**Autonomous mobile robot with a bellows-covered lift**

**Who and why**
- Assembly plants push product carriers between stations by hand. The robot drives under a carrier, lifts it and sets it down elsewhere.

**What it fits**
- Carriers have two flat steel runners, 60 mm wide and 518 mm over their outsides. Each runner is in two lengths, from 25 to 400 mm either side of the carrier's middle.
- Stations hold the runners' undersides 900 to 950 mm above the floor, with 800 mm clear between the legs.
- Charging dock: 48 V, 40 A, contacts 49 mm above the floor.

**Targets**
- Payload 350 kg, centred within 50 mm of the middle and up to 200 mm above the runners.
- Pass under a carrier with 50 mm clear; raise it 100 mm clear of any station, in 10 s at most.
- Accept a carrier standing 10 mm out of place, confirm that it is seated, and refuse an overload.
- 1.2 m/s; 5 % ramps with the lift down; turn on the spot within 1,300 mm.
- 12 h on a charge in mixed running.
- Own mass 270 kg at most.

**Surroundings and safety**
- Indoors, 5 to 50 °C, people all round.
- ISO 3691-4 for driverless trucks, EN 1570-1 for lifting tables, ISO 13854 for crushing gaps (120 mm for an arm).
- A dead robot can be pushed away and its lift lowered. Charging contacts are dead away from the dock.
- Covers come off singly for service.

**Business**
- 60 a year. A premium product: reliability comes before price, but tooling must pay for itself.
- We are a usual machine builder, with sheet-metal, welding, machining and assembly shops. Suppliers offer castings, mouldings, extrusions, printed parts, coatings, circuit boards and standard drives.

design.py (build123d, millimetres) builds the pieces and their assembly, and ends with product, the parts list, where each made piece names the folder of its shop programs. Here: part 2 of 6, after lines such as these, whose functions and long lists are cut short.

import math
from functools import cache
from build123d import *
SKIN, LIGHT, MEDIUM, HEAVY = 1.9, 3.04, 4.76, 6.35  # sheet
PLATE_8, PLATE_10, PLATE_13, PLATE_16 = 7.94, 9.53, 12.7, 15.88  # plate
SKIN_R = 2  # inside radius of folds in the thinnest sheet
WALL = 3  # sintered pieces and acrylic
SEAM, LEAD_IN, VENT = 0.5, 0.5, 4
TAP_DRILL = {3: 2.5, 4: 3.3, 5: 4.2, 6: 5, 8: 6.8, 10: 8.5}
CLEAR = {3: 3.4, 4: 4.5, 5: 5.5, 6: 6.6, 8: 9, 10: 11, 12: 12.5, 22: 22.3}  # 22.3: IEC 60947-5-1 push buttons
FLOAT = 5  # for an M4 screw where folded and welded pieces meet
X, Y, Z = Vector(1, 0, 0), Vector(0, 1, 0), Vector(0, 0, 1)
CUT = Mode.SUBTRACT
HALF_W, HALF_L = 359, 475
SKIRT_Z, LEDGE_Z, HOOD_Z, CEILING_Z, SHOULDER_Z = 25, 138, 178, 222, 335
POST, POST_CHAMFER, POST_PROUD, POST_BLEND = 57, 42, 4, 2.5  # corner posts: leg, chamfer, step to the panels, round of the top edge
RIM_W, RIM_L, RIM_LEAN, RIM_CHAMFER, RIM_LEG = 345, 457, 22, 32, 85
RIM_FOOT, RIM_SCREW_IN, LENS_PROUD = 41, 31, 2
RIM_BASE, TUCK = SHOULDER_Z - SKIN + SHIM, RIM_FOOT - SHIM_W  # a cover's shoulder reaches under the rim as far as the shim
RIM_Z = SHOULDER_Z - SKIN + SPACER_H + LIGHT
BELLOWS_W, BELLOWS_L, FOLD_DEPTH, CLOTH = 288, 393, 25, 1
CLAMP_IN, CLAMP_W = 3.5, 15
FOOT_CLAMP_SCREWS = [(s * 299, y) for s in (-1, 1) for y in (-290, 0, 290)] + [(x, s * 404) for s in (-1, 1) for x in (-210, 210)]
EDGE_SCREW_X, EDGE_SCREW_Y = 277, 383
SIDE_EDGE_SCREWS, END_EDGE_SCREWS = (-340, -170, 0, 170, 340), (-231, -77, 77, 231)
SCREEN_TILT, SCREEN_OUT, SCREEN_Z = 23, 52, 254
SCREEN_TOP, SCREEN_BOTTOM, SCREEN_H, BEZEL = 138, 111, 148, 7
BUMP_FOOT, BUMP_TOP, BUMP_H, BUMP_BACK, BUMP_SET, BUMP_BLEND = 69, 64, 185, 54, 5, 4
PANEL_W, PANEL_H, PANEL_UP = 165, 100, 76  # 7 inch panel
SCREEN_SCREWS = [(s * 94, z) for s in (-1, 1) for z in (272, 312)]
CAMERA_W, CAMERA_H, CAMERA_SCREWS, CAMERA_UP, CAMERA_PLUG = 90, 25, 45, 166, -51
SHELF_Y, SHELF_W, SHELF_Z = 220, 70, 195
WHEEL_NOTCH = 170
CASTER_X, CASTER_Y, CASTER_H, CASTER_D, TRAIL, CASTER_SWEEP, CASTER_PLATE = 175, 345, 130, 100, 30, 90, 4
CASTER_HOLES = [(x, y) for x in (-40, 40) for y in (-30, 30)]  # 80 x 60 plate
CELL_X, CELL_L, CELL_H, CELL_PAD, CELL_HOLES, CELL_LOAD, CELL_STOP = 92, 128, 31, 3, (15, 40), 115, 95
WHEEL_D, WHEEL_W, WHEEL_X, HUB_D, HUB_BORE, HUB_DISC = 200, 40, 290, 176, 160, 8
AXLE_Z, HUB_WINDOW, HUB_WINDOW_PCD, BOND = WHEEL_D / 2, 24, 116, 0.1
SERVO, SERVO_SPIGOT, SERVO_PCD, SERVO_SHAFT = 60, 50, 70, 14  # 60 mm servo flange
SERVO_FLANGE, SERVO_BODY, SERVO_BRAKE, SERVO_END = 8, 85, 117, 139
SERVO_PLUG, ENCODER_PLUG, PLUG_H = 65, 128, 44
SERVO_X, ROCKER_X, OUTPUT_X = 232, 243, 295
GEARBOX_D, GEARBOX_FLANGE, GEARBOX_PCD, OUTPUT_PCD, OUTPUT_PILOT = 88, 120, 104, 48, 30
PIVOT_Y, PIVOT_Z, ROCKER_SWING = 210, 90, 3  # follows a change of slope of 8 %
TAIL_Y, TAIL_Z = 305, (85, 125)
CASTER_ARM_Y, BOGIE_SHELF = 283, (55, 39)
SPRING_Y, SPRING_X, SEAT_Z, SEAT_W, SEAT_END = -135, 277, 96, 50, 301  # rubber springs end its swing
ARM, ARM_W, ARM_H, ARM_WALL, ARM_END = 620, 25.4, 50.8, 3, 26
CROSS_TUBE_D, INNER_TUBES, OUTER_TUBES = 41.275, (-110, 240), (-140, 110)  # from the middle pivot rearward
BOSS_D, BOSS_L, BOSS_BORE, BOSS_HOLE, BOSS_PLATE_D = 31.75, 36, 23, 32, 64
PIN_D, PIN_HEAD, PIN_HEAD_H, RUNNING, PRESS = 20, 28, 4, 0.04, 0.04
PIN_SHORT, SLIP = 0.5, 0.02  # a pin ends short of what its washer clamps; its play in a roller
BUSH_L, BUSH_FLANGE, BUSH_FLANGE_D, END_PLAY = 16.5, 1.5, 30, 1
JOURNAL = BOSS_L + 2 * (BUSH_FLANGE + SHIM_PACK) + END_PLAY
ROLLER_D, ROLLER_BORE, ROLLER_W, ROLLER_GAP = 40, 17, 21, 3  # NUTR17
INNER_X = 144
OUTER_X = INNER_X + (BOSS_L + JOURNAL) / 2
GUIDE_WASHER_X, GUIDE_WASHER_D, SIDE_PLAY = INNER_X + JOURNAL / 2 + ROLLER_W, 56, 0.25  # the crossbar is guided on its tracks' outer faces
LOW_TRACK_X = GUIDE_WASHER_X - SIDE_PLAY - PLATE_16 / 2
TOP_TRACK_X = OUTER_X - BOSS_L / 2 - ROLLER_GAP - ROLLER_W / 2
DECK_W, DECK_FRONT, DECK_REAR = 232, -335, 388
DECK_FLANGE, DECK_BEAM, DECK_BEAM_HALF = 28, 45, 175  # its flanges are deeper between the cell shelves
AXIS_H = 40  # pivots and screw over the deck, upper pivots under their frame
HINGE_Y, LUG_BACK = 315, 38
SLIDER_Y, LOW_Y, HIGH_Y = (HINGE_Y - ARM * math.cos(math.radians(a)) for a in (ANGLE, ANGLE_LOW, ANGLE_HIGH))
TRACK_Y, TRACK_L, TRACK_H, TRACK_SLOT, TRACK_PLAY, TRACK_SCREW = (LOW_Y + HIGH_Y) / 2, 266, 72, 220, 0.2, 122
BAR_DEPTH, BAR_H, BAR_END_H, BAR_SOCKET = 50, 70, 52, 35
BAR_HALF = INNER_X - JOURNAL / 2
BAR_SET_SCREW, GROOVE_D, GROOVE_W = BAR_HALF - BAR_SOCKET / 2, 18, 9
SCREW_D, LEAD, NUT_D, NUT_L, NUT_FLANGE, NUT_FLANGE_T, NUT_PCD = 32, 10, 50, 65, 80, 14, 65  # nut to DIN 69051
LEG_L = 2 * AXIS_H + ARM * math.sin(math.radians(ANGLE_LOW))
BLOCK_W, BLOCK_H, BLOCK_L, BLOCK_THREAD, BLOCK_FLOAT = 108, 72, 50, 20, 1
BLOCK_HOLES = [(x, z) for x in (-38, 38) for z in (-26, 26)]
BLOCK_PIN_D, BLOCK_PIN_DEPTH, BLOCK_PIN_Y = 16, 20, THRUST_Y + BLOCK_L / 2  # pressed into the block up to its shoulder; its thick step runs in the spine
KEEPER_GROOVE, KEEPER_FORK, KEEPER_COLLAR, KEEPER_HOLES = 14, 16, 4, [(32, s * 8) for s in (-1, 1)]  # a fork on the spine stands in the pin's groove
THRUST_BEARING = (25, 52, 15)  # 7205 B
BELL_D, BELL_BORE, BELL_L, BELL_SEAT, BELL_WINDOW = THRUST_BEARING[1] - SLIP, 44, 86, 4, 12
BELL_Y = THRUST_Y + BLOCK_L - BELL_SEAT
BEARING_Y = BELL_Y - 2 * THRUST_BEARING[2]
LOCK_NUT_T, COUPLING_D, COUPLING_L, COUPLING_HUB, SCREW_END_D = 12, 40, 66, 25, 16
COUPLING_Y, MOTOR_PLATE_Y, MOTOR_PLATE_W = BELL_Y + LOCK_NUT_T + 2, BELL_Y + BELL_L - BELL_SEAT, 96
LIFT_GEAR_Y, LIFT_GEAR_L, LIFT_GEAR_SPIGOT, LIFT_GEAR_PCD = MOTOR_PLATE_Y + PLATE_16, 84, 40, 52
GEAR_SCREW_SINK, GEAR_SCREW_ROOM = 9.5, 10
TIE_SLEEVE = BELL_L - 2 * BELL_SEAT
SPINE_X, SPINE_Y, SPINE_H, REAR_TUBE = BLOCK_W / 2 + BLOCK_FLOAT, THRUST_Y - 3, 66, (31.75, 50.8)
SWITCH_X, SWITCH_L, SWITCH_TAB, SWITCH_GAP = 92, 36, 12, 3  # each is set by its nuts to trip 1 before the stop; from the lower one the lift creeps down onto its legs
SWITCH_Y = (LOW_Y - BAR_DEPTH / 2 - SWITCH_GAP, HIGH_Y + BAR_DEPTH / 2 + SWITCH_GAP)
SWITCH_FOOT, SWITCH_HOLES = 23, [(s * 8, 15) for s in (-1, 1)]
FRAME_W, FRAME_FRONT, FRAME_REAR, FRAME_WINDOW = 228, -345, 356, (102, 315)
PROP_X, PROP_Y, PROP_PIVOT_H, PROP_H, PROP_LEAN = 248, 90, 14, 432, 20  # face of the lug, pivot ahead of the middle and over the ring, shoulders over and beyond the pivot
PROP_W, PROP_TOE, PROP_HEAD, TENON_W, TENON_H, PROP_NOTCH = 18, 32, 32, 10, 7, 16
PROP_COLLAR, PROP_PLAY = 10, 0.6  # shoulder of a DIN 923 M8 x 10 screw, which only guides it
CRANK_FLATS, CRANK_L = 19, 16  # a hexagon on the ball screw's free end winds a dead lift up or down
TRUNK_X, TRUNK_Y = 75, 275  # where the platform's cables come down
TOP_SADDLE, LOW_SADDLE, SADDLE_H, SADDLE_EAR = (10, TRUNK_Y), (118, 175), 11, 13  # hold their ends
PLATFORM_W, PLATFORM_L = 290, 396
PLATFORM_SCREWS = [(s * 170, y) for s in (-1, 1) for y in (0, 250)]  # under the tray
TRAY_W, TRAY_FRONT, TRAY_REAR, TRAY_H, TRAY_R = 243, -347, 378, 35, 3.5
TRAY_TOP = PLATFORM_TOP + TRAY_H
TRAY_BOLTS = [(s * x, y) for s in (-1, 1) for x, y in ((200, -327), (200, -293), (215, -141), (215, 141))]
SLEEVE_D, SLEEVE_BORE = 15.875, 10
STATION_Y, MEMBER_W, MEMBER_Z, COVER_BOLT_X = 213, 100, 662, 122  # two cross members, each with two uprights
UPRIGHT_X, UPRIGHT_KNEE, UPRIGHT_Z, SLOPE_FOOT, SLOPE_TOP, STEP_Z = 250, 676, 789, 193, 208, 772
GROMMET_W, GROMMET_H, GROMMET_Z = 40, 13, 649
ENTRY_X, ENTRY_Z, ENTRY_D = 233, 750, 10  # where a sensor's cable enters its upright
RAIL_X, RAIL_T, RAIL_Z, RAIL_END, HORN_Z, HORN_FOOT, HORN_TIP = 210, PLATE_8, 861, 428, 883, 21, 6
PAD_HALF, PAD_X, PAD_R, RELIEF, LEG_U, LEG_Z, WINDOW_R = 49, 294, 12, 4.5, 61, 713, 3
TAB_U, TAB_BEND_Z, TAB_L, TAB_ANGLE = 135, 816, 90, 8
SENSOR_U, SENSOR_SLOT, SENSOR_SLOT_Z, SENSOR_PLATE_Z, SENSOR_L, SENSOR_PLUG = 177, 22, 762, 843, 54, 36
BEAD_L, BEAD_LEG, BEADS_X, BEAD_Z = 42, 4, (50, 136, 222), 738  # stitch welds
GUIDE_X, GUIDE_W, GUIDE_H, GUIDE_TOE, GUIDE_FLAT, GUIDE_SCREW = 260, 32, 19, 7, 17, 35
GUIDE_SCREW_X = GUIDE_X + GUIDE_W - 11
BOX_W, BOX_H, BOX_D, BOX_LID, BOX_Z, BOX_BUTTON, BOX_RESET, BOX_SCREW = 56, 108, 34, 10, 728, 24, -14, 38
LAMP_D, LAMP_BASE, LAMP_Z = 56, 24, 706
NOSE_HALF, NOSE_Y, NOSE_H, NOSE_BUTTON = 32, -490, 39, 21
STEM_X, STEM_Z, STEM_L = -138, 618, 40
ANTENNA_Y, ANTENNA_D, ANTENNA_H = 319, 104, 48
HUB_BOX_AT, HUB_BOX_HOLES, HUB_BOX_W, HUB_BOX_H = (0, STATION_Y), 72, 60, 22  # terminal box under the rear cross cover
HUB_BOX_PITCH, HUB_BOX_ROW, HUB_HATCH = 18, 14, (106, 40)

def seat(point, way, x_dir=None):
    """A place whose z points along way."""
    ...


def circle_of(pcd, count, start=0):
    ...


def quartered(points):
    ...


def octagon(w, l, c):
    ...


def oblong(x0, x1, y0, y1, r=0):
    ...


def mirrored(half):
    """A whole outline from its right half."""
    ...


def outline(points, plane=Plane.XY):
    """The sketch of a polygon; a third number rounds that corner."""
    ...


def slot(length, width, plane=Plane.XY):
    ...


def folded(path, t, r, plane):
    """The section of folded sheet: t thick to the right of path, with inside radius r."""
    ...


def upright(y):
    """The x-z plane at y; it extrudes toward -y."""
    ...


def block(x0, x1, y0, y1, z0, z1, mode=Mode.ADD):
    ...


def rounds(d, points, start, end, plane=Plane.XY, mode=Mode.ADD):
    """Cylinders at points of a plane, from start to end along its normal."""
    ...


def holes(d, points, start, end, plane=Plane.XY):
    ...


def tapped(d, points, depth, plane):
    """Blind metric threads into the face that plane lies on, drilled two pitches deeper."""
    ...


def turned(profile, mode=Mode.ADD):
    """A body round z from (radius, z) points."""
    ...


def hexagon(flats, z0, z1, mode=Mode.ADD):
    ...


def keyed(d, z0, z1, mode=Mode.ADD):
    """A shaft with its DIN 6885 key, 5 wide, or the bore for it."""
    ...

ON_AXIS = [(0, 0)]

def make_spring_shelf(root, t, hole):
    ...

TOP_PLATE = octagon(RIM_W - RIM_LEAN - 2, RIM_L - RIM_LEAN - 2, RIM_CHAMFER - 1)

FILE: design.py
def make_top_plate():
    with BuildPart() as part:
        extrude(outline(TOP_PLATE), LIGHT)
        w, l = BELLOWS_W - FOLD_DEPTH, BELLOWS_L - FOLD_DEPTH
        extrude(outline(oblong(-w, w, -l, l, 15)), LIGHT, mode=CUT)
        block(-BUMP_FOOT - SEAM, BUMP_FOOT + SEAM, -HALF_L, POST_PROUD - HALF_L + BUMP_BACK + SEAM, 0, LIGHT, CUT)  # round the camera hood
        holes(FLOAT, FOOT_CLAMP_SCREWS, 0, LIGHT)
    return part.part


def make_foot_clamp():
    w, l = BELLOWS_W + CLAMP_IN, BELLOWS_L + CLAMP_IN
    with BuildPart() as part:
        extrude(outline(oblong(-w - CLAMP_W, w + CLAMP_W, -l - CLAMP_W, l + CLAMP_W, 12)), SKIN)
        extrude(outline(oblong(-w, w, -l, l, 1)), SKIN, mode=CUT)
        holes(FLOAT, FOOT_CLAMP_SCREWS, 0, SKIN)
    return part.part


def clamp_bar(screws):
    """Lies inside the bellows' head and takes the platform's edge screws."""
    with BuildPart() as part:
        extrude(outline(oblong(screws[0] - 15, screws[-1] + 15, -6.5, 6.5, 2)), HEAVY)
        holes(5, [(x, 0) for x in screws], 0, HEAVY)
    return part.part


def make_side_clamp_bar():
    return clamp_bar(SIDE_EDGE_SCREWS)


def make_end_clamp_bar():
    return clamp_bar(END_EDGE_SCREWS)


# ================================================================ display, in the front cover's frame
SCREEN = Plane((0, -SCREEN_OUT, SCREEN_Z), x_dir=X, z_dir=(0, -math.cos(math.radians(SCREEN_TILT)), math.sin(math.radians(SCREEN_TILT))))


def screen_outline(inset, plane):
    half = [(SCREEN_BOTTOM - inset * 0.85, inset, 30 - inset), (SCREEN_TOP - inset * 1.2, SCREEN_H - inset, 12 - inset)]
    return outline(mirrored(half), plane)


def make_display_housing():
    depth, gap, foot = 60, 0.4, HALF_L - POST_PROUD - RIM_L - LENS_PROUD
    body = [(0, CEILING_Z), (0, SHOULDER_Z + gap), (foot - gap, SHOULDER_Z + gap), (foot - gap, RIM_BASE + gap), (foot + RIM_LEAN - gap, RIM_Z + gap),
            (BUMP_BACK, RIM_Z + gap), (BUMP_BACK, 2 * SHOULDER_Z), (2 * depth, 2 * SHOULDER_Z), (2 * depth, CEILING_Z)]
    camera = SCREEN.offset(-BUMP_SET).shift_origin(SCREEN.from_local_coords((0, CAMERA_UP, -BUMP_SET)))
    with BuildPart() as hood:
        extrude(outline(mirrored([(BUMP_FOOT, SCREEN_H - 1), (BUMP_TOP, BUMP_H, 5)]), SCREEN.offset(-BUMP_SET)), BUMP_SET - depth)
        fillet(hood.faces().sort_by(Axis(SCREEN.origin, SCREEN.z_dir))[-1].edges().sort_by(Axis.Z)[1:], BUMP_BLEND)
    with BuildPart() as part:
        extrude(screen_outline(0, SCREEN), -depth)
        fillet(part.faces().sort_by(Axis(SCREEN.origin, SCREEN.z_dir))[-1].edges(), 2.5)
        add(hood.part)
        extrude(screen_outline(WALL, SCREEN.offset(-2 * WALL)), -depth, mode=CUT)
        for x, z in SCREEN_SCREWS:  # bosses for M4 inserts
            reach = SCREEN_OUT - (z - SCREEN_Z) * math.tan(math.radians(SCREEN_TILT)) - 4
            rounds(11, [(x, z)], 0, reach, upright(0))
        extrude(screen_outline(BEZEL, SCREEN), -WALL, mode=CUT)
        window = oblong(-PANEL_W / 2 - 1, PANEL_W / 2 + 1, PANEL_UP - PANEL_H / 2 - 1, PANEL_UP + PANEL_H / 2 + 1, 2)
        extrude(outline(window, SCREEN), -3 * WALL, mode=CUT)
        extrude(outline(body, Plane.YZ), SCREEN_TOP + 1, both=True, mode=CUT)  # sits against cover, shoulder and rim
        holes(5, SCREEN_SCREWS, 0, 10, upright(0))
        extrude(slot(CAMERA_W + 0.6, CAMERA_H + 0.6, camera), -CAMERA_H, mode=CUT)
        screws = [(s * CAMERA_SCREWS / 2, 0) for s in (-1, 1)]
        holes(CLEAR[3], screws, 0, -depth, camera)
        holes(7, screws, -CAMERA_H - WALL, -depth, camera)
        way = oblong(CAMERA_PLUG - 12, -CAMERA_W / 2 + 4, SCREEN_H - CAMERA_UP - 4 * WALL, 7, 2)  # for its angled plug; the lead goes down inside the housing
        extrude(outline(way, camera.offset(-4)), -CAMERA_H / 2 - 2, mode=CUT)
    return part.part


def make_display_glass():
    with BuildPart() as part:
        extrude(screen_outline(BEZEL + 0.4, Plane.XY), WALL)
    return part.part


# ================================================================ rockers and wheels
def make_rocker():
    """The bogie's beam, which carries a drive; its origin is on the axle."""
    r, nose, (low, high) = GEARBOX_FLANGE / 2 + 4, SPRING_Y - SEAT_W / 2 - 2, (z - AXLE_Z for z in TAIL_Z)
    side, pivot = Plane.YZ.offset(-PLATE_13 / 2), (PIVOT_Y, PIVOT_Z - AXLE_Z)
    with BuildPart() as part:
        plan = [(nose, -18, 8), (-10, -r - 1, r), (PIVOT_Y + 10, pivot[1] - 29, 40), (TAIL_Y, low, 8), (TAIL_Y, high), (WHEEL_NOTCH, high, 40), (0, r + 3, r), (nose, 10, 8)]
        extrude(outline(plan, side), PLATE_13)
        holes(GEARBOX_D + 0.3, ON_AXIS, 0, PLATE_13, side)
        holes(6, circle_of(GEARBOX_PCD, 6), 0, PLATE_13, side)
        holes(BOSS_HOLE, [pivot], 0, PLATE_13, side)
        holes(40, [(-88, 0), (90, -4), (146, -8)], 0, PLATE_13, side)
    return part.part


def make_caster_arm():
    """Reaches from a rocker's tail under the web, and is arched over the caster's wheels; its x runs outward from the swivel."""
    half, root, top = BOGIE_SHELF[0], ROCKER_X - CASTER_X, TAIL_Z[1]
    with BuildPart() as part:
        plan = [(-half, CASTER_H), (-half, CASTER_H - 12), (root - 31, 103, 10), (root - 9, TAIL_Z[0] + 3), (root, TAIL_Z[0] + 3), (root, top), (half + 5, top), (half, CASTER_H)]
        extrude(outline(plan, upright(0)), PLATE_16 / 2, both=True)
    return part.part


def make_bogie_shelf():
    half, rear = BOGIE_SHELF
    with BuildPart() as part:
        extrude(outline([(-half, CASTER_ARM_Y - CASTER_Y), (half, CASTER_ARM_Y - CASTER_Y), (half, rear, 8), (-half, rear, 8)]), PLATE_8)
        holes(8, CASTER_HOLES, 0, PLATE_8)
    return part.part


def make_spring_seat():
    return make_spring_shelf(ROCKER_X + PLATE_13, HEAVY, 15)


DISC_Z, HUB_WINDOWS = OUTPUT_X - WHEEL_X, circle_of(HUB_WINDOW_PCD, 6, 30)


def make_wheel_hub():
    """A cup over the gearbox; its origin is the middle of the tread."""
    half, r, inner, top = WHEEL_W / 2, HUB_D / 2, HUB_BORE / 2, DISC_Z + HUB_DISC
    with BuildPart() as part:
        rim = [(inner, -half), (r - 1, -half), (r, 1 - half), (r, half - 1), (r - 1, half), (inner, half)]
        turned([(OUTPUT_PILOT / 2, DISC_Z), (inner, DISC_Z), *rim, (inner, top), (OUTPUT_PILOT / 2, top)])
        holes(CLEAR[8], circle_of(OUTPUT_PCD, 6), DISC_Z, top)
        holes(HUB_WINDOW, HUB_WINDOWS, DISC_Z, top)
    return part.part


# ================================================================ pivots: one boss, one bush and one end washer for all
def make_boss():
    r, bore, half, c = BOSS_D / 2, BOSS_BORE / 2, BOSS_L / 2, LEAD_IN
    with BuildPart() as part:
        turned([(bore, c - half), (bore + c, -half), (r - c, -half), (r, c - half), (r, half - c), (r - c, half), (bore + c, half), (bore, half - c)])
    return part.part


def make_boss_plate():
    """Spreads a rocker's overhung load into its web."""
    with BuildPart() as part:
        turned(oblong(BOSS_HOLE / 2, BOSS_PLATE_D / 2, 0, PLATE_10))
    return part.part


PIN_THREAD, UNDERCUT, UNDERCUT_W = 18, 0.5, 1.2
STEPS = {  # diameter and length of each step, from the head or the thick end
    "stub": [(PIN_HEAD, PIN_HEAD_H), (BOSS_BORE + PRESS, BOSS_L), (PIN_D - RUNNING, JOURNAL)],
    "lug": [(PIN_HEAD, PIN_HEAD_H), (PIN_D - RUNNING, JOURNAL + 2 * PLATE_13 - PIN_SHORT)],
    "roller": [(PIN_HEAD, PIN_HEAD_H), (BOSS_BORE + PRESS, BOSS_L), (BOSS_BORE - 1, ROLLER_GAP), (ROLLER_BORE - SLIP, ROLLER_W - PIN_SHORT)],
    "trunnion": [(PIN_D - RUNNING, BAR_SOCKET + JOURNAL), (ROLLER_BORE - SLIP, ROLLER_W - PIN_SHORT)],
    "block": [(PIN_D - RUNNING, HEAVY + LIGHT + 2 * BLOCK_FLOAT + KEEPER_COLLAR), (BLOCK_PIN_D + PRESS, BLOCK_PIN_DEPTH - PIN_SHORT)],
}


def pin_profile(steps):
    """(radius, z) along a stepped pin whose thin end is z = 0, with a lead-in at each end."""
    z, points, c = -sum(length for _, length in steps), [], 0.8
    for d, length in steps:
        points += [(d / 2, z), (d / 2, z + length)]
        z += length
    (r0, z0), (r1, _) = points[0], points[-1]
    return [(r0 - c, z0), (r0, z0 + c), *points[1:-1], (r1, -c), (r1 - c, 0)]


def pin_grooves(kind):
    """Diameter, both ends and corner radius: the undercut at each shoulder, and the groove for a trunnion's set screw or a block pin's keeper."""
    profile = pin_profile(STEPS[kind])
    grooves = [(2 * (r - UNDERCUT), z, z + UNDERCUT_W, UNDERCUT) for r, z in profile[3:-2:2]]
    middle, collar = profile[0][1] + BAR_SOCKET / 2, profile[0][1] + KEEPER_COLLAR
    more = {"trunnion": [(GROOVE_D, middle - GROOVE_W / 2, middle + GROOVE_W / 2, 1)], "block": [(KEEPER_GROOVE, collar, collar + LIGHT + 2 * BLOCK_FLOAT, 1)]}
    return grooves + more.get(kind, [])


def stepped_pin(kind, thread=PIN_THREAD):
    profile = pin_profile(STEPS[kind])
    with BuildPart() as part:
        turned([(0, profile[0][1]), *profile, (0, 0)])
        for d, z0, z1, r in pin_grooves(kind):
            turned([(d / 2, z0, r), (PIN_HEAD, z0), (PIN_HEAD, z1), (d / 2, z1, r)], CUT)
        if thread:
            tapped(8, ON_AXIS, thread, Plane.XY)
    return part.part


def make_stub_pin():
    return stepped_pin("stub")


def make_lug_pin():
    return stepped_pin("lug")


def make_roller_pin():
    return stepped_pin("roller")


def make_trunnion():
    return stepped_pin("trunnion")


def make_block_pin():
    return stepped_pin("block", thread=0)


def make_pin_keeper():
    """Straddles a block pin's groove with 1 of play each way, so the block floats and the pin can't leave it; its origin is on the pin."""
    fork, rear, side = KEEPER_FORK / 2, KEEPER_HOLES[0][0] + 8, Plane.YZ.offset(-LIGHT / 2)
    with BuildPart() as part:
        plan = [(-16, -16, 3), (-fork - 2, -16), (-fork, -12), (-fork, fork, fork - 1), (fork, fork, fork - 1), (fork, -12), (fork + 2, -16), (rear, -16, 4), (rear, 16, 4), (-16, 16, 8)]
        extrude(outline(plan, side), LIGHT)
        holes(CLEAR[5], KEEPER_HOLES, 0, LIGHT, side)
    return part.part


def make_end_washer(d=PIN_HEAD):
    with BuildPart() as part:
        turned(oblong(CLEAR[8] / 2, d / 2, 0, LIGHT))
    return part.part


def make_guide_washer():
    """Closes a trunnion, and slides on its track, so that no side load reaches the ball nut."""
    return make_end_washer(GUIDE_WASHER_D)


# ================================================================ lift
SWITCH_SCREWS = [(SWITCH_X + x, y + way * (along - SWITCH_TAB)) for y, way in zip(SWITCH_Y, (1, -1)) for x, along in SWITCH_HOLES]


def make_deck():
    """The lift's lower frame, which stands on the load cells alone; z = 0 is its top."""
    path = [(-DECK_W, -DECK_BEAM), (-DECK_W, 0), (DECK_W, 0), (DECK_W, -DECK_BEAM)]
    under = Plane.XY.offset(-MEDIUM)
    with BuildPart() as part:
        extrude(folded(path, MEDIUM, 7, upright(DECK_REAR)), DECK_REAR - DECK_FRONT)
        for s in (-1, 1):
            block(-DECK_W, DECK_W, s * DECK_BEAM_HALF, s * DECK_REAR, -DECK_BEAM, -DECK_FLANGE, CUT)
            extrude(outline(oblong(s * 72, s * 190, -42, 150, 8), under), MEDIUM, mode=CUT)  # cable ways
            for y in (-SHELF_Y, SHELF_Y):  # over the cells' bolts
                extrude(slot(50, 25, under.shift_origin((s * (CELL_X + sum(CELL_HOLES) / 2), y, -MEDIUM))), MEDIUM, mode=CUT)
        for half, front, rear in ((80, -300, -75), (42, -10, 320)):  # under the screw and its motor
            extrude(outline(oblong(-half, half, front, rear, 20), under), MEDIUM, mode=CUT)
        holes(CLEAR[10], quartered([(CELL_X + CELL_LOAD, SHELF_Y)]), 0, -MEDIUM)
        holes(CLEAR[8], track_screws(LOW_TRACK_X), 0, -MEDIUM)
        holes(4, [(LOW_SADDLE[0] - SADDLE_EAR, LOW_SADDLE[1]), *SWITCH_SCREWS], 0, -MEDIUM)
    return part.part


def track_screws(x):
    return [(s * x, TRACK_Y + k * TRACK_SCREW) for s in (-1, 1) for k in (-1, 1)]


def make_spine():
    """Ties the thrust block's pin to the rear tube, so that the screw's pull stays inside the frame."""
    length, pin = HINGE_Y + LUG_BACK - SPINE_Y, BLOCK_PIN_Y - SPINE_Y
    side = Plane.YZ.offset(-HEAVY / 2)
    with BuildPart() as part:
        extrude(outline([(0, 0), (length, 0), (length, REAR_TUBE[1] - 4), (length / 3, SPINE_H), (0, SPINE_H, 20)], side), HEAVY)
        holes(PIN_D, [(pin, AXIS_H)], 0, HEAVY, side)
        holes(5, [(pin + y, AXIS_H + z) for y, z in KEEPER_HOLES], 0, HEAVY, side)
        holes(22, [(y, 28) for y in range(90, 380, 55)], 0, HEAVY, side)
    return part.part


def make_switch_bracket():
    """Holds a limit switch in the crossbar's way; its origin is on the switch's axis."""
    with BuildPart() as part:
        extrude(folded([(14, -LIGHT), (-AXIS_H, -LIGHT), (-AXIS_H, SWITCH_FOOT)], LIGHT, 3.5, Plane.YZ), 14, both=True)
        holes(CLEAR[12], ON_AXIS, 0, -LIGHT)
        holes(CLEAR[4], SWITCH_HOLES, 0, -LIGHT, upright(-AXIS_H))
    return part.part


def make_rest_leg():
    """Hangs from the upper frame, and stands on the deck beside a load cell when the lift is down."""
    with BuildPart() as part:
        extrude(outline(mirrored([(25, 0), (12, -LEG_L, 3)]), Plane.YZ), HEAVY / 2, both=True)
    return part.part


REAR_TUBE_HALF = DECK_W - 12


def box_tube(w, h, half, plane):
    extrude(outline(oblong(-w / 2, w / 2, -h / 2, h / 2, ARM_WALL + 1), plane), half, both=True)
    w, h = w - 2 * ARM_WALL, h - 2 * ARM_WALL
    extrude(outline(oblong(-w / 2, w / 2, -h / 2, h / 2, 1), plane), half, both=True, mode=CUT)


def make_rear_tube():
    with BuildPart() as part:
        box_tube(*REAR_TUBE, REAR_TUBE_HALF, Plane.YZ)
    return part.part


def make_lug():
    """One cheek of a fixed pivot; its origin is on the pivot."""
    side, top = Plane.YZ.offset(-PLATE_13 / 2), 24
    with BuildPart() as part:
        extrude(outline([(-44, -AXIS_H), (LUG_BACK, -AXIS_H), (LUG_BACK, top, 12), (-20, top, 20)], side), PLATE_13)
        holes(PIN_D, ON_AXIS, 0, PLATE_13, side)
    return part.part


def make_arm():
    with BuildPart() as part:
        box_tube(ARM_W, ARM_H, ARM / 2 + ARM_END, upright(0))
        holes(BOSS_HOLE, [(y, 0) for y in (-ARM / 2, 0, ARM / 2)], -ARM_W, ARM_W, Plane.YZ)
    return part.part


def cross_tube(arm_x):
    half = arm_x - ARM_W / 2
    with BuildPart() as part:
        rounds(CROSS_TUBE_D, ON_AXIS, -half, half, Plane.YZ)
        holes(CROSS_TUBE_D - 2 * ARM_WALL, ON_AXIS, -half, half, Plane.YZ)
        holes(VENT, ON_AXIS, 0, -CROSS_TUBE_D)
    return part.part


def make_inner_cross_tube():
    return cross_tube(INNER_X)


def make_outer_cross_tube():
    return cross_tube(OUTER_X)


# The milled pieces lie as on the machine: x across the lift (along it for a track), y up, z through them.
TRACK_PLAN = [(-TRACK_L / 2, -AXIS_H), (TRACK_L / 2, -AXIS_H), (TRACK_L / 2, TRACK_H - AXIS_H, 20), (-TRACK_L / 2, TRACK_H - AXIS_H, 20)]
FOOT = Plane((0, -AXIS_H, 0), x_dir=X, z_dir=-Y)  # the face that stands on the deck
FOOT_THREAD = 18


def track_slot():
    return slot(TRACK_SLOT, ROLLER_D + TRACK_PLAY, Plane.XY.shift_origin((0, TRACK_PLAY / 2, 0)))


def make_track():
    with BuildPart() as part:
        extrude(outline(TRACK_PLAN), PLATE_16 / 2, both=True)
        extrude(track_slot(), PLATE_16, both=True, mode=CUT)
        tapped(8, [(s * TRACK_SCREW, 0) for s in (-1, 1)], FOOT_THREAD, FOOT)
    return part.part


BAR_PLAN = mirrored([(55, -BAR_H / 2, 10), (85, -BAR_END_H / 2, 12), (BAR_HALF, -BAR_END_H / 2, 3),
                     (BAR_HALF, BAR_END_H / 2, 3), (85, BAR_END_H / 2, 12), (55, BAR_H / 2, 10)])
NUT_HOLES = [p for p in circle_of(NUT_PCD, 8) if abs(p[0]) > 1]
NUT_THREAD, SOCKET_DEPTH = 22, BAR_SOCKET + 3


def reamed_socket(d, depth):
    """The room of a blind reamed hole, down to its drill's point."""
    with BuildPart() as socket:
        turned([(0, 0), (d / 2, 0), (d / 2, -depth), (d / 2 - 0.25, -depth), (0, -depth - 0.3 * (d - 0.5))])
    return socket.part


def make_crossbar():
    socket = reamed_socket(PIN_D, SOCKET_DEPTH)
    with BuildPart() as part:
        extrude(outline(BAR_PLAN), BAR_DEPTH / 2, both=True)
        holes(NUT_D, ON_AXIS, -BAR_DEPTH, BAR_DEPTH)
        tapped(8, NUT_HOLES, NUT_THREAD, Plane.XY.offset(BAR_DEPTH / 2))
        for s in (-1, 1):
            with Locations(seat((s * BAR_HALF, 0, 0), s * X)):
                add(socket, mode=CUT)
            holes(8, [(s * BAR_SET_SCREW, 0)], 0, BAR_DEPTH)
    return part.part


BLOCK_PLAN = oblong(-BLOCK_W / 2, BLOCK_W / 2, -BLOCK_H / 2, BLOCK_H / 2, 6)
BEARING_SHOULDER = 45

def make_thrust_block():
    """z = 0 is the face toward the motor."""
    socket = reamed_socket(BLOCK_PIN_D, BLOCK_PIN_DEPTH)
    with BuildPart() as part:
        extrude(outline(BLOCK_PLAN), -BLOCK_L)
        holes(THRUST_BEARING[1], ON_AXIS, 0, -2 * THRUST_BEARING[2] - BELL_SEAT)
        holes(BEARING_SHOULDER, ON_AXIS, 0, -BLOCK_L)
        tapped(8, BLOCK_HOLES, BLOCK_THREAD, Plane.XY)
        tapped(8, BLOCK_HOLES, BLOCK_THREAD, Plane((0, 0, -BLOCK_L), x_dir=X, z_dir=-Z))
        holes(TAP_DRILL[8], BLOCK_HOLES, 0, -BLOCK_L)
        with Locations(*[seat((s * BLOCK_W / 2, 0, -BLOCK_L / 2), s * X) for s in (-1, 1)]):
            add(socket, mode=CUT)
    return part.part


BELL_WINDOWS = [COUPLING_Y - BELL_Y + z for z in (8, COUPLING_L - 8)]


def make_bell_tube():
    """Clamps the bearings' outer rings, and centres the motor plate on their seat."""
    r, bore, c = BELL_D / 2, BELL_BORE / 2, LEAD_IN
    with BuildPart() as part:
        turned([(bore, 0), (r - c, 0), (r, c), (r, BELL_L - c), (r - c, BELL_L), (bore, BELL_L)])
        holes(BELL_WINDOW, [(0, z) for z in BELL_WINDOWS], 0, -r, upright(0))  # for the key of the coupling's clamps
    return part.part


MOTOR_PLAN = oblong(-MOTOR_PLATE_W / 2, MOTOR_PLATE_W / 2, -BLOCK_H / 2, BLOCK_H / 2, 6)
GEAR_SCREWS = circle_of(LIFT_GEAR_PCD, 4, 45)


def make_motor_plate():
    """z = 0 is the face toward the screw."""
    with BuildPart() as part:
        extrude(outline(MOTOR_PLAN), -PLATE_16)
        holes(LIFT_GEAR_SPIGOT, ON_AXIS, 0, -PLATE_16)
        holes(THRUST_BEARING[1], ON_AXIS, 0, -BELL_SEAT)
        holes(CLEAR[5], GEAR_SCREWS, 0, -PLATE_16)
        holes(GEAR_SCREW_ROOM, GEAR_SCREWS, 0, -GEAR_SCREW_SINK)
        holes(CLEAR[8], BLOCK_HOLES, 0, -PLATE_16)
    return part.part


def make_tie_sleeve():
    """Props the motor plate under a tie screw. The four are faced as a set to the gap over the seated bell tube; at 20 Nm they shorten by 0.1, which clamps the bell with about 9 kN."""
    return sleeve(TIE_SLEEVE)


def make_prop():
    """Drawn standing, with its origin on the pivot. It leans over its toe, so it stays up, and the load goes through its sole into the ring above the web."""
    w, head, tenon, side = PROP_W / 2, PROP_HEAD / 2, TENON_W / 2, Plane.YZ.offset(-PLATE_10 / 2)
    sole, heel = -PROP_PIVOT_H, PROP_PIVOT_H - 1
    half = [(w, PROP_H - 35), (head, PROP_H - 12), (head, PROP_H), (tenon, PROP_H), (tenon - 2, PROP_H + TENON_H, 2)]
    with BuildPart() as part:
        foot = [(-w - 2, 30, 20), (-PROP_TOE, sole + 8, 4), (-PROP_TOE, sole), (heel, sole, heel), (heel, 8, 20), (w - 2, 40, 40)]
        extrude(outline(foot + [(y - PROP_LEAN, *rest) for y, *rest in mirrored(half)], side), PLATE_10)
        holes(PROP_COLLAR + PROP_PLAY, ON_AXIS, 0, PLATE_10, side)
    return part.part


def make_prop_lug():
    """Welded on the top ring; its origin is on the pivot, in the face toward the prop."""
    with BuildPart() as part:
        extrude(outline(mirrored([(20, -PROP_PIVOT_H), (11, 12, 8)]), Plane.YZ), -PLATE_10)
        holes(8, ON_AXIS, 0, -PLATE_10, Plane.YZ)
    return part.part


COVER_BOLTS = quartered([(COVER_BOLT_X, STATION_Y)])


def make_upper_frame():
    w, l = FRAME_WINDOW
    with BuildPart() as part:
        extrude(outline(oblong(-FRAME_W, FRAME_W, FRAME_FRONT, FRAME_REAR, 15)), PLATE_8)
        extrude(outline(mirrored([(w, -l, 25), (w, -35, 15), (150, -35, 20), (150, 180, 20), (w, 180, 15), (w, l, 25)])), PLATE_8, mode=CUT)
        for s in (-1, 1):  # a forked ear for each prop
            fork = [(32, FRAME_W), (22, PROP_X + 2, 4), (PROP_NOTCH / 2, PROP_X + 2, 2), (PROP_NOTCH / 2, PROP_X - PLATE_10 - 4, 2)]
            extrude(outline([(s * x, s * (PROP_Y + PROP_LEAN + y), *r) for y, x, *r in mirrored(fork)]), PLATE_8)
        holes(CLEAR[8], track_screws(TOP_TRACK_X), 0, PLATE_8)
        holes(8, TRAY_BOLTS + COVER_BOLTS + PLATFORM_SCREWS, 0, PLATE_8)
        holes(20, quartered([(CELL_X + CELL_LOAD, SHELF_Y)]), 0, PLATE_8)  # for the driver of the deck's screws
    return part.part


# ================================================================ platform and fixture
EDGE_SCREWS = [(s * EDGE_SCREW_X, y) for s in (-1, 1) for y in SIDE_EDGE_SCREWS] + [(x, s * EDGE_SCREW_Y) for s in (-1, 1) for x in END_EDGE_SCREWS]


def make_platform():
    with BuildPart() as part:
        extrude(outline(oblong(-PLATFORM_W, PLATFORM_W, -PLATFORM_L, PLATFORM_L, 2)), PLATE_8)
        holes(CLEAR[5], EDGE_SCREWS, 0, PLATE_8)
        holes(CLEAR[8], TRAY_BOLTS + COVER_BOLTS + PLATFORM_SCREWS, 0, PLATE_8)
        holes(16, track_screws(TOP_TRACK_X), 0, PLATE_8)  # round the tracks' screw heads
        extrude(outline(oblong(-72, 72, -290, 160, 25)), PLATE_8, mode=CUT)  # under the tray
        extrude(outline(oblong(TRUNK_X - 30, TRUNK_X + 30, TRUNK_Y - 20, TRUNK_Y + 25, 12)), PLATE_8, mode=CUT)
        holes(4, [(HUB_BOX_AT[0] + s * HUB_BOX_HOLES, HUB_BOX_AT[1]) for s in (-1, 1)] + [(TOP_SADDLE[0], TOP_SADDLE[1] - SADDLE_EAR)], 0, PLATE_8)
    return part.part


def make_tray():
    """Folded down on all four sides; z = 0 is its top."""
    fold, gap = LIGHT + TRAY_R, LIGHT + 0.3
    with BuildPart() as part:
        across = [(-TRAY_W, -TRAY_H), (-TRAY_W, 0), (TRAY_W, 0), (TRAY_W, -TRAY_H)]
        along = [(TRAY_FRONT, -TRAY_H), (TRAY_FRONT, 0), (TRAY_REAR, 0), (TRAY_REAR, -TRAY_H)]
        extrude(folded(across, LIGHT, TRAY_R, upright(TRAY_REAR - fold)), TRAY_REAR - TRAY_FRONT - 2 * fold)
        extrude(folded(along, LIGHT, TRAY_R, Plane.YZ), TRAY_W - fold, both=True)
        for s in (-1, 1):  # the flanges run on below the folds and close the corners
            block(s * TRAY_W, s * (TRAY_W - LIGHT), TRAY_FRONT + gap, TRAY_REAR - gap, -TRAY_H, -fold - 1)
        for y in (TRAY_FRONT, TRAY_REAR - LIGHT):
            block(gap - TRAY_W, TRAY_W - gap, y, y + LIGHT, -TRAY_H, -fold - 1)
        holes(CLEAR[8], TRAY_BOLTS + COVER_BOLTS, 0, -LIGHT)
        holes(40, [(s * (SLOPE_FOOT + 15), -STATION_Y) for s in (-1, 1)], 0, -LIGHT)  # cable ways from the front uprights
        w, l = HUB_HATCH  # the leads are plugged in here once the fixture is bolted down
        extrude(outline(oblong(-w, w, STATION_Y - l, STATION_Y + l, 8)), -LIGHT, mode=CUT)
        holes(CLEAR[12], [(0, ANTENNA_Y)], 0, -LIGHT)
        for d, x in ((CLEAR[12], STEM_X), (ENTRY_D, 0)):
            holes(d, [(x, STEM_Z - TRAY_TOP)], 0, -LIGHT, upright(TRAY_FRONT))
    return part.part


def sleeve(length):
    r, bore, c = SLEEVE_D / 2, SLEEVE_BORE / 2, LEAD_IN
    with BuildPart() as part:
        turned([(bore, 0), (r - c, 0), (r, c), (r, length - c), (r - c, length), (bore, length)])
    return part.part


TRAY_SLEEVE, COVER_SLEEVE = TRAY_H - LIGHT, MEMBER_Z - SKIN - TRAY_TOP


def make_tray_sleeve():
    """Welded under the tray."""
    return sleeve(TRAY_SLEEVE)


def make_cover_sleeve():
    return sleeve(COVER_SLEEVE)


RAIL_OUT = RAIL_X + RAIL_T


def cross_plate(grommet):
    """One side of a cross member, with both its uprights."""
    half = [(TRAY_W, TRAY_TOP), (UPRIGHT_X, UPRIGHT_KNEE), (UPRIGHT_X, UPRIGHT_Z, 5), (RAIL_OUT, UPRIGHT_Z), (RAIL_OUT, STEP_Z), (SLOPE_TOP, STEP_Z), (SLOPE_FOOT, MEMBER_Z, 3)]
    face = upright(MEDIUM / 2)
    with BuildPart() as part:
        extrude(outline(mirrored(half), face), MEDIUM)
        holes(ENTRY_D, [(-ENTRY_X, ENTRY_Z)], 0, MEDIUM, face)
        if grommet:
            extrude(slot(GROMMET_W, GROMMET_H, face.shift_origin((0, MEDIUM / 2, GROMMET_Z))), MEDIUM, mode=CUT)
    return part.part


def make_outer_cross_plate():
    return cross_plate(True)


def make_inner_cross_plate():
    return cross_plate(False)


MEMBER_IN = MEMBER_W / 2 - MEDIUM


def upright_cap(d, heights):
    """The outer wall and the top of an upright."""
    path = [(RAIL_OUT + SEAM, UPRIGHT_Z), (UPRIGHT_X, UPRIGHT_Z), (UPRIGHT_X, UPRIGHT_KNEE), (TRAY_W, TRAY_TOP)]
    with BuildPart() as part:
        extrude(folded(path, LIGHT, 3.5, upright(0)), MEMBER_IN, both=True)
        holes(d, [(0, z) for z in heights], UPRIGHT_X - LIGHT, UPRIGHT_X, Plane.YZ)
    return part.part


def make_lamp_cap():
    return upright_cap(CLEAR[22], [LAMP_Z])


def make_box_cap():
    with BuildPart() as part:
        add(upright_cap(CLEAR[4], [BOX_Z - BOX_SCREW, BOX_Z + BOX_SCREW - 8]))
        holes(14, [(0, BOX_Z)], UPRIGHT_X - LIGHT, UPRIGHT_X, Plane.YZ)
    return part.part


def make_cross_cover():
    path = mirrored([(SLOPE_FOOT, MEMBER_Z), (SLOPE_TOP, STEP_Z)])
    with BuildPart() as part:
        extrude(folded([path[2], path[3], path[0], path[1]], SKIN, SKIN_R, upright(0)), MEMBER_IN - SEAM, both=True)
        holes(CLEAR[8], [(s * COVER_BOLT_X, 0) for s in (-1, 1)], MEMBER_Z - SKIN, MEMBER_Z)
    return part.part


# A rail has two like stations; u runs along it from the middle of a station's pad.
CHORD_Z, BAR_Z, POST_U = 823, RAIL_Z - 7, 46
STRUT, STRUT_H = ((LEG_U, 806), (TAB_U, 828)), 8.5  # underside and height of the strut toward the sensor
RAIL_WINDOWS = [
    [(-192, BAR_Z), (-169, BAR_Z), (-146, 830), (-192, 830)],
    [(-159, BAR_Z), (-102, BAR_Z), (-135, 829)],
    [(-90, BAR_Z), (-LEG_U - 1, BAR_Z), (-LEG_U - 1, 811), (-124, 828)],
    [(-38, 831), (38, 831), (0, 794)],
    [(-POST_U, 825), (-POST_U, 787), (-7, 787)],
    [(POST_U, 825), (POST_U, 787), (7, 787)],
    [(78, BAR_Z), (131, BAR_Z), (131, 839)],
    [(LEG_U + 1, 851), (122, 833), (LEG_U + 1, 815)],
]
TAB_LEAN = math.radians(TAB_ANGLE)
TAB_END = (-TAB_L * math.sin(TAB_LEAN), TAB_BEND_Z - TAB_L * math.cos(TAB_LEAN))
TAB_FACE = Plane((TAB_END[0], 0, TAB_END[1]), x_dir=Y, z_dir=(math.cos(TAB_LEAN), 0, -math.sin(TAB_LEAN)))  # a sensor guard's inner face, from its lower edge


def make_rail():
    """A lattice with two pads folded outward and two sensor guards bent inward; x = 0 is its inner face."""
    leg, pad_fold, tab_top = MEMBER_W / 2 + 0.2, RAIL_Z - PAD_R - RAIL_T, TAB_BEND_Z + 3
    underside = [(-132, CHORD_Z), (-LEG_U, 803, 2 * WINDOW_R), (-LEG_U, LEG_Z), (-leg, LEG_Z), (-leg, STEP_Z), (leg, STEP_Z), (leg, LEG_Z), (LEG_U, LEG_Z),
                 (*STRUT[0], 2 * WINDOW_R), STRUT[1], (TAB_U, tab_top), (STATION_Y, tab_top), (STATION_Y, CHORD_Z)]
    stations = (-STATION_Y, STATION_Y)
    horn = [(RAIL_END, HORN_Z, 3), (RAIL_END - HORN_TIP - 2, HORN_Z, 3), (RAIL_END - HORN_FOOT - 2, RAIL_Z), (HORN_FOOT, RAIL_Z), (HORN_TIP, HORN_Z, 4)]
    plan = [(-RAIL_END, CHORD_Z, 5), *[(y + u, *rest) for y in stations for u, *rest in underside], (RAIL_END, CHORD_Z), *mirrored(horn)]
    with BuildPart() as part:
        extrude(outline(plan, Plane.YZ), RAIL_T)
        for y in stations:
            for window in RAIL_WINDOWS:
                extrude(outline([(y + u, z, WINDOW_R) for u, z in window], Plane.YZ), RAIL_T, mode=CUT)
            extrude(outline(oblong(y - PAD_HALF - RELIEF, y + PAD_HALF + RELIEF, pad_fold - 4, HORN_Z, 2), Plane.YZ), RAIL_T, mode=CUT)
            extrude(folded([(0, pad_fold - 5), (0, RAIL_Z), (PAD_X - RAIL_X, RAIL_Z)], RAIL_T, PAD_R, upright(y)), PAD_HALF, both=True)
            holes(CLEAR[5], [(GUIDE_SCREW_X - RAIL_X, y + s * GUIDE_SCREW) for s in (-1, 1)], RAIL_Z - RAIL_T, RAIL_Z)
            extrude(folded([TAB_END, (0, TAB_BEND_Z), (0, tab_top)], RAIL_T, PAD_R, upright(y + STATION_Y)), STATION_Y - TAB_U)
            u0, u1 = y + TAB_U, y + STATION_Y
            corners = [(u0 - 1, -1), (u1 + 1, -1), (u1 + 1, 40), (u1, 40), (u1, 0, 12), (u0 + 20, 0, 12), (u0, 20, 12), (u0, 40), (u0 - 1, 40)]
            extrude(outline(corners, TAB_FACE), RAIL_T, mode=CUT)
            u0, u1 = y + SENSOR_U - SENSOR_SLOT / 2, y + SENSOR_U + SENSOR_SLOT / 2
            extrude(outline(oblong(u0, u1, SENSOR_SLOT_Z - TAB_END[1], 2 * TAB_L, 7), TAB_FACE), 4 * RAIL_T, both=True, mode=CUT)
    return part.part


def make_sensor_plate():
    """Bridges a rail's slot and holds the sensor."""
    with BuildPart() as part:
        extrude(outline(oblong(-13, 13, -SENSOR_SLOT / 2, SENSOR_SLOT / 2, 3)), LIGHT)
        holes(CLEAR[12], ON_AXIS, 0, LIGHT)
    return part.part


GUIDE_SECTION, GUIDE_THREAD = [(0, 0), (GUIDE_W, 0), (GUIDE_W, GUIDE_H), (GUIDE_W - GUIDE_FLAT, GUIDE_H), (0, GUIDE_TOE)], 15


def make_guide_block():
    """Centres the carrier as it settles on the pads."""
    with BuildPart() as part:
        extrude(outline(GUIDE_SECTION, upright(0)), PAD_HALF, both=True)
        tapped(5, [(GUIDE_SCREW_X - GUIDE_X, s * GUIDE_SCREW) for s in (-1, 1)], GUIDE_THREAD, Plane((0, 0, 0), x_dir=X, z_dir=-Z))
    return part.part


def make_nose():
    """Brings the yellow button out to the front; its origin is on the tray's front edge."""
    fold, length, clear = SKIN + SKIN_R, TRAY_FRONT - NOSE_Y, TRAY_H - 1
    with BuildPart() as part:
        extrude(folded([(-NOSE_HALF, -NOSE_H), (-NOSE_HALF, 0), (NOSE_HALF, 0), (NOSE_HALF, -NOSE_H)], SKIN, SKIN_R, upright(0)), length - fold)
        extrude(folded([(-length, -NOSE_H), (-length, 0), (0, 0)], SKIN, SKIN_R, Plane.YZ), NOSE_HALF - fold, both=True)
        for s in (-1, 1):
            block(s * NOSE_HALF, s * (NOSE_HALF - SKIN), SKIN + 0.3 - length, 0, -NOSE_H, -fold - 1)
        block(SKIN + 0.3 - NOSE_HALF, NOSE_HALF - SKIN - 0.3, -length, SKIN - length, -NOSE_H, -fold - 1)
        block(-NOSE_HALF, NOSE_HALF, -PLATFORM_L - TRAY_FRONT - 2, 0, -NOSE_H, -clear, CUT)  # over the platform
        holes(CLEAR[22], [(0, -NOSE_BUTTON)], 0, -SKIN, upright(-length))
    return part.part


def make_stitch():
    """The bead of one fillet weld, along z in the corner between +x and +y."""
    with BuildPart() as part:
        extrude(outline([(0, 0), (BEAD_LEG, 0), (0.75 * BEAD_LEG, 0.75 * BEAD_LEG, BEAD_LEG), (0, BEAD_LEG)]), BEAD_L / 2, both=True)
    return part.part


def make_nose_weld():
    """The bead across the nose's root, which fills the groove beside the tray's fold; its origin is the nose's."""
    r, half = LIGHT + TRAY_R, NOSE_HALF - SKIN - SKIN_R
    with BuildPart() as part:
        extrude(outline([(-BEAD_LEG, 0), (0, 0), (0, -SKIN), (r, -SKIN), (1, 3, BEAD_LEG)], Plane.YZ), half, both=True)
        holes(2 * r, [(r, -r)], -half, half, Plane.YZ)
    return part.part


# ================================================================ standard parts
@cache
def make_cap_screw(d, length):
    """ISO 4762"""
    head, key = {3: (5.5, 2.5), 4: (7, 3), 5: (8.5, 4), 6: (10, 5), 8: (13, 6), 10: (16, 8)}[d]
    with BuildPart() as part:
        turned([(0, -length), (d / 2 - 0.4, -length), (d / 2, 0.4 - length), (d / 2, 0), (head / 2, 0), (head / 2, 0.9 * d), (head / 2 - 0.1 * d, d), (0, d)])
        hexagon(key, 0.45 * d, d, CUT)
    return part.part


@cache
def make_button_screw(d, length):
    """ISO 7380"""
    head, height, key = 1.9 * d, 0.55 * d, {4: 2.5, 5: 3}[d]
    with BuildPart() as part:
        turned([(0, -length), (d / 2 - 0.4, -length), (d / 2, 0.4 - length), (d / 2, 0), (head / 2, 0), (head / 2, 0.2 * height), (0.3 * head, height, 0.4 * d), (0, height)])
        hexagon(key, 0.4 * height, height, CUT)
    return part.part


def make_earth_screw():
    """With its captive washer."""
    with BuildPart() as part:
        with Locations((0, 0, 1)):
            add(make_cap_screw(5, 16))
        rounds(12, ON_AXIS, 0, 1)
    return part.part


def make_set_screw(d, length):
    """ISO 4026"""
    with BuildPart() as part:
        turned([(0, -length), (d / 2 - 0.6, -length), (d / 2, 0.6 - length), (d / 2, 0), (0, 0)])
        hexagon(d / 2, -0.55 * d, 0, CUT)
    return part.part


def make_shoulder_screw(d, collar, length):
    """DIN 923; z = 0 is the end of its shoulder."""
    head, height, thread, groove = {4: (8.5, 2.4, 4.5, 1.2), 8: (16, 3.8, 11, 2)}[d]
    top = length + height
    with BuildPart() as part:
        turned([(0, -thread), (d / 2 - 0.4, -thread), (d / 2, 0.4 - thread), (d / 2, 0), (collar / 2, 0), (collar / 2, length), (head / 2, length), (head / 2, top, 0.6), (0, top)])
        block(-head, head, -groove / 2, groove / 2, top - groove, top, CUT)
    return part.part


def make_rod(d, length):
    with BuildPart() as part:
        turned([(0, -length), (0.4 * d, -length), (d / 2, 0.1 * d - length), (d / 2, 0), (0, 0)])
    return part.part


def make_dowel(d, length):
    """ISO 2338"""
    r, c = d / 2, d / 10
    with BuildPart() as part:
        turned([(0, 0), (r - c, 0), (r, c), (r, length - c), (r - c, length), (0, length)])
    return part.part


def make_nut(d, flats, height):
    with BuildPart() as part:
        hexagon(flats, 0, height)
        holes(d, ON_AXIS, 0, height)
    return part.part


def make_ring(bore, outside, height):
    """Washers, bearing rings, rubber sleeves."""
    with BuildPart() as part:
        turned(oblong(bore / 2, outside / 2, 0, height))
    return part.part


def make_insert(d, length):
    with BuildPart() as part:
        turned(oblong(d / 2, d / 2 + 0.5, -length, 0))
    return part.part


def make_spacer(d, flats, height, stud):
    with BuildPart() as part:
        hexagon(flats, 0, height)
        rounds(d, ON_AXIS, 0, -stud)
        holes(d, ON_AXIS, height, height - min(height - 2, 12))
    return part.part


def make_bush():
    """Lined flanged bush, ISO 3547; z = 0 is the face of its boss."""
    with BuildPart() as part:
        turned([(PIN_D / 2, BUSH_FLANGE - BUSH_L), (BOSS_BORE / 2, BUSH_FLANGE - BUSH_L), (BOSS_BORE / 2, 0), (BUSH_FLANGE_D / 2, 0), (BUSH_FLANGE_D / 2, BUSH_FLANGE), (PIN_D / 2, BUSH_FLANGE)])
    return part.part


def make_roller_sleeve():
    with BuildPart() as part:
        turned([(ROLLER_BORE / 2, 0), (14.5, 0), (14.5, 2), (12, 2), (12, ROLLER_W - 2), (14.5, ROLLER_W - 2), (14.5, ROLLER_W), (ROLLER_BORE / 2, ROLLER_W)])
    return part.part


def make_roller():
    r, w = ROLLER_D / 2, ROLLER_W
    with BuildPart() as part:
        turned([(12.02, 2.05), (15, 2.05), (15, 0.5), (r, 0.5, 1), (r, w - 0.5, 1), (15, w - 0.5), (15, w - 2.05), (12.02, w - 2.05)])
    return part.part


# ================================================================ bought drive units
# A servo's origin is the middle of its flange; the shaft points along z and the sockets along y.
SERVO_SECTION = octagon(SERVO / 2, SERVO / 2, 18)
SERVO_HOLES = circle_of(SERVO_PCD, 4, 45)
SERVO_SHAFT_L, SERVO_TAIL = 28, 10


def servo_socket(z, d):
    rounds(d, [(0, -z)], 0, -PLUG_H, upright(0))


def make_servo_stator():
    with BuildPart() as part:
        extrude(outline(octagon(SERVO / 2, SERVO / 2, 2)), -SERVO_FLANGE)
        extrude(outline(SERVO_SECTION), -SERVO_BODY)
        rounds(SERVO_SPIGOT, ON_AXIS, 0, 3)
        servo_socket(SERVO_PLUG, 18)
        holes(CLEAR[5], SERVO_HOLES, 0, -SERVO_FLANGE)
        holes(31, ON_AXIS, -14, 10 - SERVO_BODY)
        holes(SERVO_SHAFT + 0.06, ON_AXIS, 3, -SERVO_BODY)
    return part.part


def make_servo_rotor():
    with BuildPart() as part:
        rounds(SERVO_SHAFT, ON_AXIS, 5, -SERVO_BODY + 1)
        keyed(SERVO_SHAFT, 5, SERVO_SHAFT_L)
        rounds(30, ON_AXIS, -14.1, 10.1 - SERVO_BODY)
        rounds(SERVO_TAIL, ON_AXIS, 0, 8 - SERVO_END)
        rounds(36, ON_AXIS, -SERVO_BODY - 8, -SERVO_BODY - 12)  # brake disc
    return part.part


def make_servo_brake():
    with BuildPart() as part:
        extrude(outline(SERVO_SECTION, Plane.XY.offset(-SERVO_BODY)), SERVO_BODY - SERVO_BRAKE)
        holes(SERVO_TAIL + 1, ON_AXIS, -SERVO_BODY, -SERVO_BRAKE)
        holes(38, ON_AXIS, -SERVO_BODY - 7.7, -SERVO_BODY - 12.3)
    return part.part


def make_servo_encoder():
    with BuildPart() as part:
        extrude(outline(SERVO_SECTION, Plane.XY.offset(-SERVO_BRAKE)), SERVO_BRAKE - SERVO_END)
        servo_socket(ENCODER_PLUG, 14)
        holes(SERVO_TAIL + 1, ON_AXIS, -SERVO_BRAKE, 6 - SERVO_END)
    return part.part


# A gearbox's origin is the face that takes the servo.
SUN_END = 35


def gearbox_input():
    extrude(outline(octagon(SERVO / 2, SERVO / 2, 2)), 11)
    holes(SERVO_SPIGOT, ON_AXIS, 0, 3.5)
    holes(26.06, ON_AXIS, 0, SUN_END + 0.5)
    holes(5, SERVO_HOLES, 0, 11)


def make_sun():
    with BuildPart() as part:
        rounds(26, ON_AXIS, 5, SUN_END)
        keyed(SERVO_SHAFT, 5, SERVO_SHAFT_L + 1, CUT)
    return part.part


GEARBOX_SEAT, OUTPUT_Z = ROCKER_X + PLATE_13 - SERVO_X, OUTPUT_X - SERVO_X


def make_hub_gearbox():
    with BuildPart() as part:
        rounds(GEARBOX_D, ON_AXIS, 11, OUTPUT_Z - 4)
        rounds(GEARBOX_FLANGE, ON_AXIS, GEARBOX_SEAT, GEARBOX_SEAT + 8)
        gearbox_input()
        holes(64.06, ON_AXIS, SUN_END + 0.5, OUTPUT_Z)
        holes(74, ON_AXIS, 41, 53)
        holes(CLEAR[6], circle_of(GEARBOX_PCD, 6), 0, OUTPUT_Z)
    return part.part


def make_hub_output():
    with BuildPart() as part:
        rounds(64, ON_AXIS, SUN_END + 0.6, OUTPUT_Z)
        rounds(73, ON_AXIS, 41.05, 52.95)
        rounds(OUTPUT_PILOT, ON_AXIS, OUTPUT_Z, OUTPUT_Z + 5)
        holes(8, circle_of(OUTPUT_PCD, 6), OUTPUT_Z, OUTPUT_Z - 16)
    return part.part


def make_tyre():
    half, bore = WHEEL_W / 2, (HUB_D + BOND) / 2
    with BuildPart() as part:
        turned([(bore, -half), (WHEEL_D / 2, -half, 4), (WHEEL_D / 2, half, 4), (bore, half)])
    return part.part


def make_lift_gearbox():
    with BuildPart() as part:
        rounds(SERVO, ON_AXIS, 11, LIFT_GEAR_L)
        rounds(LIFT_GEAR_SPIGOT, ON_AXIS, LIFT_GEAR_L, LIFT_GEAR_L + 3)
        gearbox_input()
        holes(40, ON_AXIS, SUN_END + 0.5, LIFT_GEAR_L - 16)
        holes(17.06, ON_AXIS, SUN_END, LIFT_GEAR_L + 3)
        holes(5, GEAR_SCREWS, LIFT_GEAR_L, LIFT_GEAR_L - 11)
    return part.part


LIFT_SERVO_Y = LIFT_GEAR_Y + LIFT_GEAR_L


def make_lift_output():
    hub = LIFT_SERVO_Y - COUPLING_Y - COUPLING_L
    with BuildPart() as part:
        rounds(39, ON_AXIS, SUN_END + 0.6, LIFT_GEAR_L - 16.1)
        rounds(17, ON_AXIS, SUN_END + 1, hub)
        keyed(SERVO_SHAFT, hub, hub + COUPLING_HUB - 1)
    return part.part


def make_coupling_hub(bore):
    """One half of the jaw coupling; z = 0 is its outer face."""
    with BuildPart() as part:
        rounds(COUPLING_D, ON_AXIS, 0, COUPLING_L - COUPLING_HUB - 2)
        for turn in (0, 180):
            jaw_gap = [(0, 0), *[(40 * math.cos(a), 40 * math.sin(a)) for a in (math.radians(turn + k) for k in (22.5, 90, 157.5))]]
            extrude(outline(jaw_gap, Plane.XY.offset(COUPLING_HUB)), COUPLING_L, mode=CUT)
        holes(19, ON_AXIS, COUPLING_HUB, COUPLING_L)
        keyed(bore, 0, COUPLING_HUB, CUT)
    return part.part


def make_spider():
    z0, z1 = COUPLING_HUB, COUPLING_L - COUPLING_HUB
    with BuildPart() as part:
        for turn in range(0, 360, 90):
            lobe = [(0, 0), *[(40 * math.cos(a), 40 * math.sin(a)) for a in (math.radians(turn + k) for k in (22.5, 67.5))]]
            extrude(outline(lobe, Plane.XY.offset(z0)), z1 - z0)
            rounds(18, ON_AXIS, z0, z1)
        rounds(COUPLING_D, ON_AXIS, z0, z1, mode=Mode.INTERSECT)
    return part.part


def make_ball_screw():
    """One end is machined for bearings and coupling; the short other end is free, and has a hexagon for a ratchet. z is the product's y."""
    tip = LOW_Y - BAR_DEPTH / 2 - NUT_FLANGE_T - 20
    with BuildPart() as part:
        turned([(0, tip), (SCREW_D / 2 - 2, tip), (SCREW_D / 2, tip + 2), (SCREW_D / 2, BEARING_Y), (THRUST_BEARING[0] / 2, BEARING_Y), (THRUST_BEARING[0] / 2, COUPLING_Y), (0, COUPLING_Y)])
        keyed(SCREW_END_D, COUPLING_Y, COUPLING_Y + COUPLING_HUB - 1)
        hexagon(CRANK_FLATS, tip - CRANK_L, tip)
    return part.part


def make_ball_nut():
    """With its safety nut in front; z = 0 is the face that bears on the crossbar."""
    with BuildPart() as part:
        rounds(NUT_FLANGE, ON_AXIS, 0, NUT_FLANGE_T)
        block(-NUT_FLANGE, NUT_FLANGE, -31, 31, 0, NUT_FLANGE_T, Mode.INTERSECT)
        rounds(NUT_D - SLIP, ON_AXIS, -NUT_L, 0)
        rounds(NUT_D - 2, ON_AXIS, 0, NUT_FLANGE_T + 14)
        holes(SCREW_D + 0.06, ON_AXIS, -NUT_L, NUT_L)
        holes(CLEAR[8], NUT_HOLES, 0, NUT_FLANGE_T)
    return part.part


def make_lock_nut():
    """M25 x 1.5, 38 x 12, with four slots for a hook spanner."""
    with BuildPart() as part:
        turned([(12.5, 0), (16, 0), (19, 2), (19, LOCK_NUT_T), (12.5, LOCK_NUT_T)])
        with PolarLocations(19, 4):
            Box(4, 5, 40, mode=CUT)
    return part.part


# A caster's origin is on the floor under its swivel; it trails toward +y.
def make_caster_plate():
    with BuildPart() as part:
        extrude(outline(oblong(-50, 50, -42, 42, 8), Plane.XY.offset(CASTER_H)), -CASTER_PLATE)
        turned([(0, CASTER_H), (32, CASTER_H), (32, 115), (12, 115), (12, 109), (18, 109), (18, 105), (0, 105)])
        holes(CLEAR[8], CASTER_HOLES, CASTER_H - CASTER_PLATE, CASTER_H)
    return part.part


def make_caster_fork():
    axle = (TRAIL, CASTER_D / 2)
    with BuildPart() as part:
        turned([(0, 102), (35, 102), (35, 114.95), (12.03, 114.95), (12.03, 109.05), (18.5, 109.05), (18.5, 104.5), (0, 104.5)])
        extrude(outline([(-28, 102), (30, 102), (TRAIL + 19, axle[1] - 17, 15), (TRAIL - 12, axle[1] - 17, 15)], Plane.YZ), 7, both=True)
        holes(16.06, [axle], -7, 7, Plane.YZ)
    return part.part
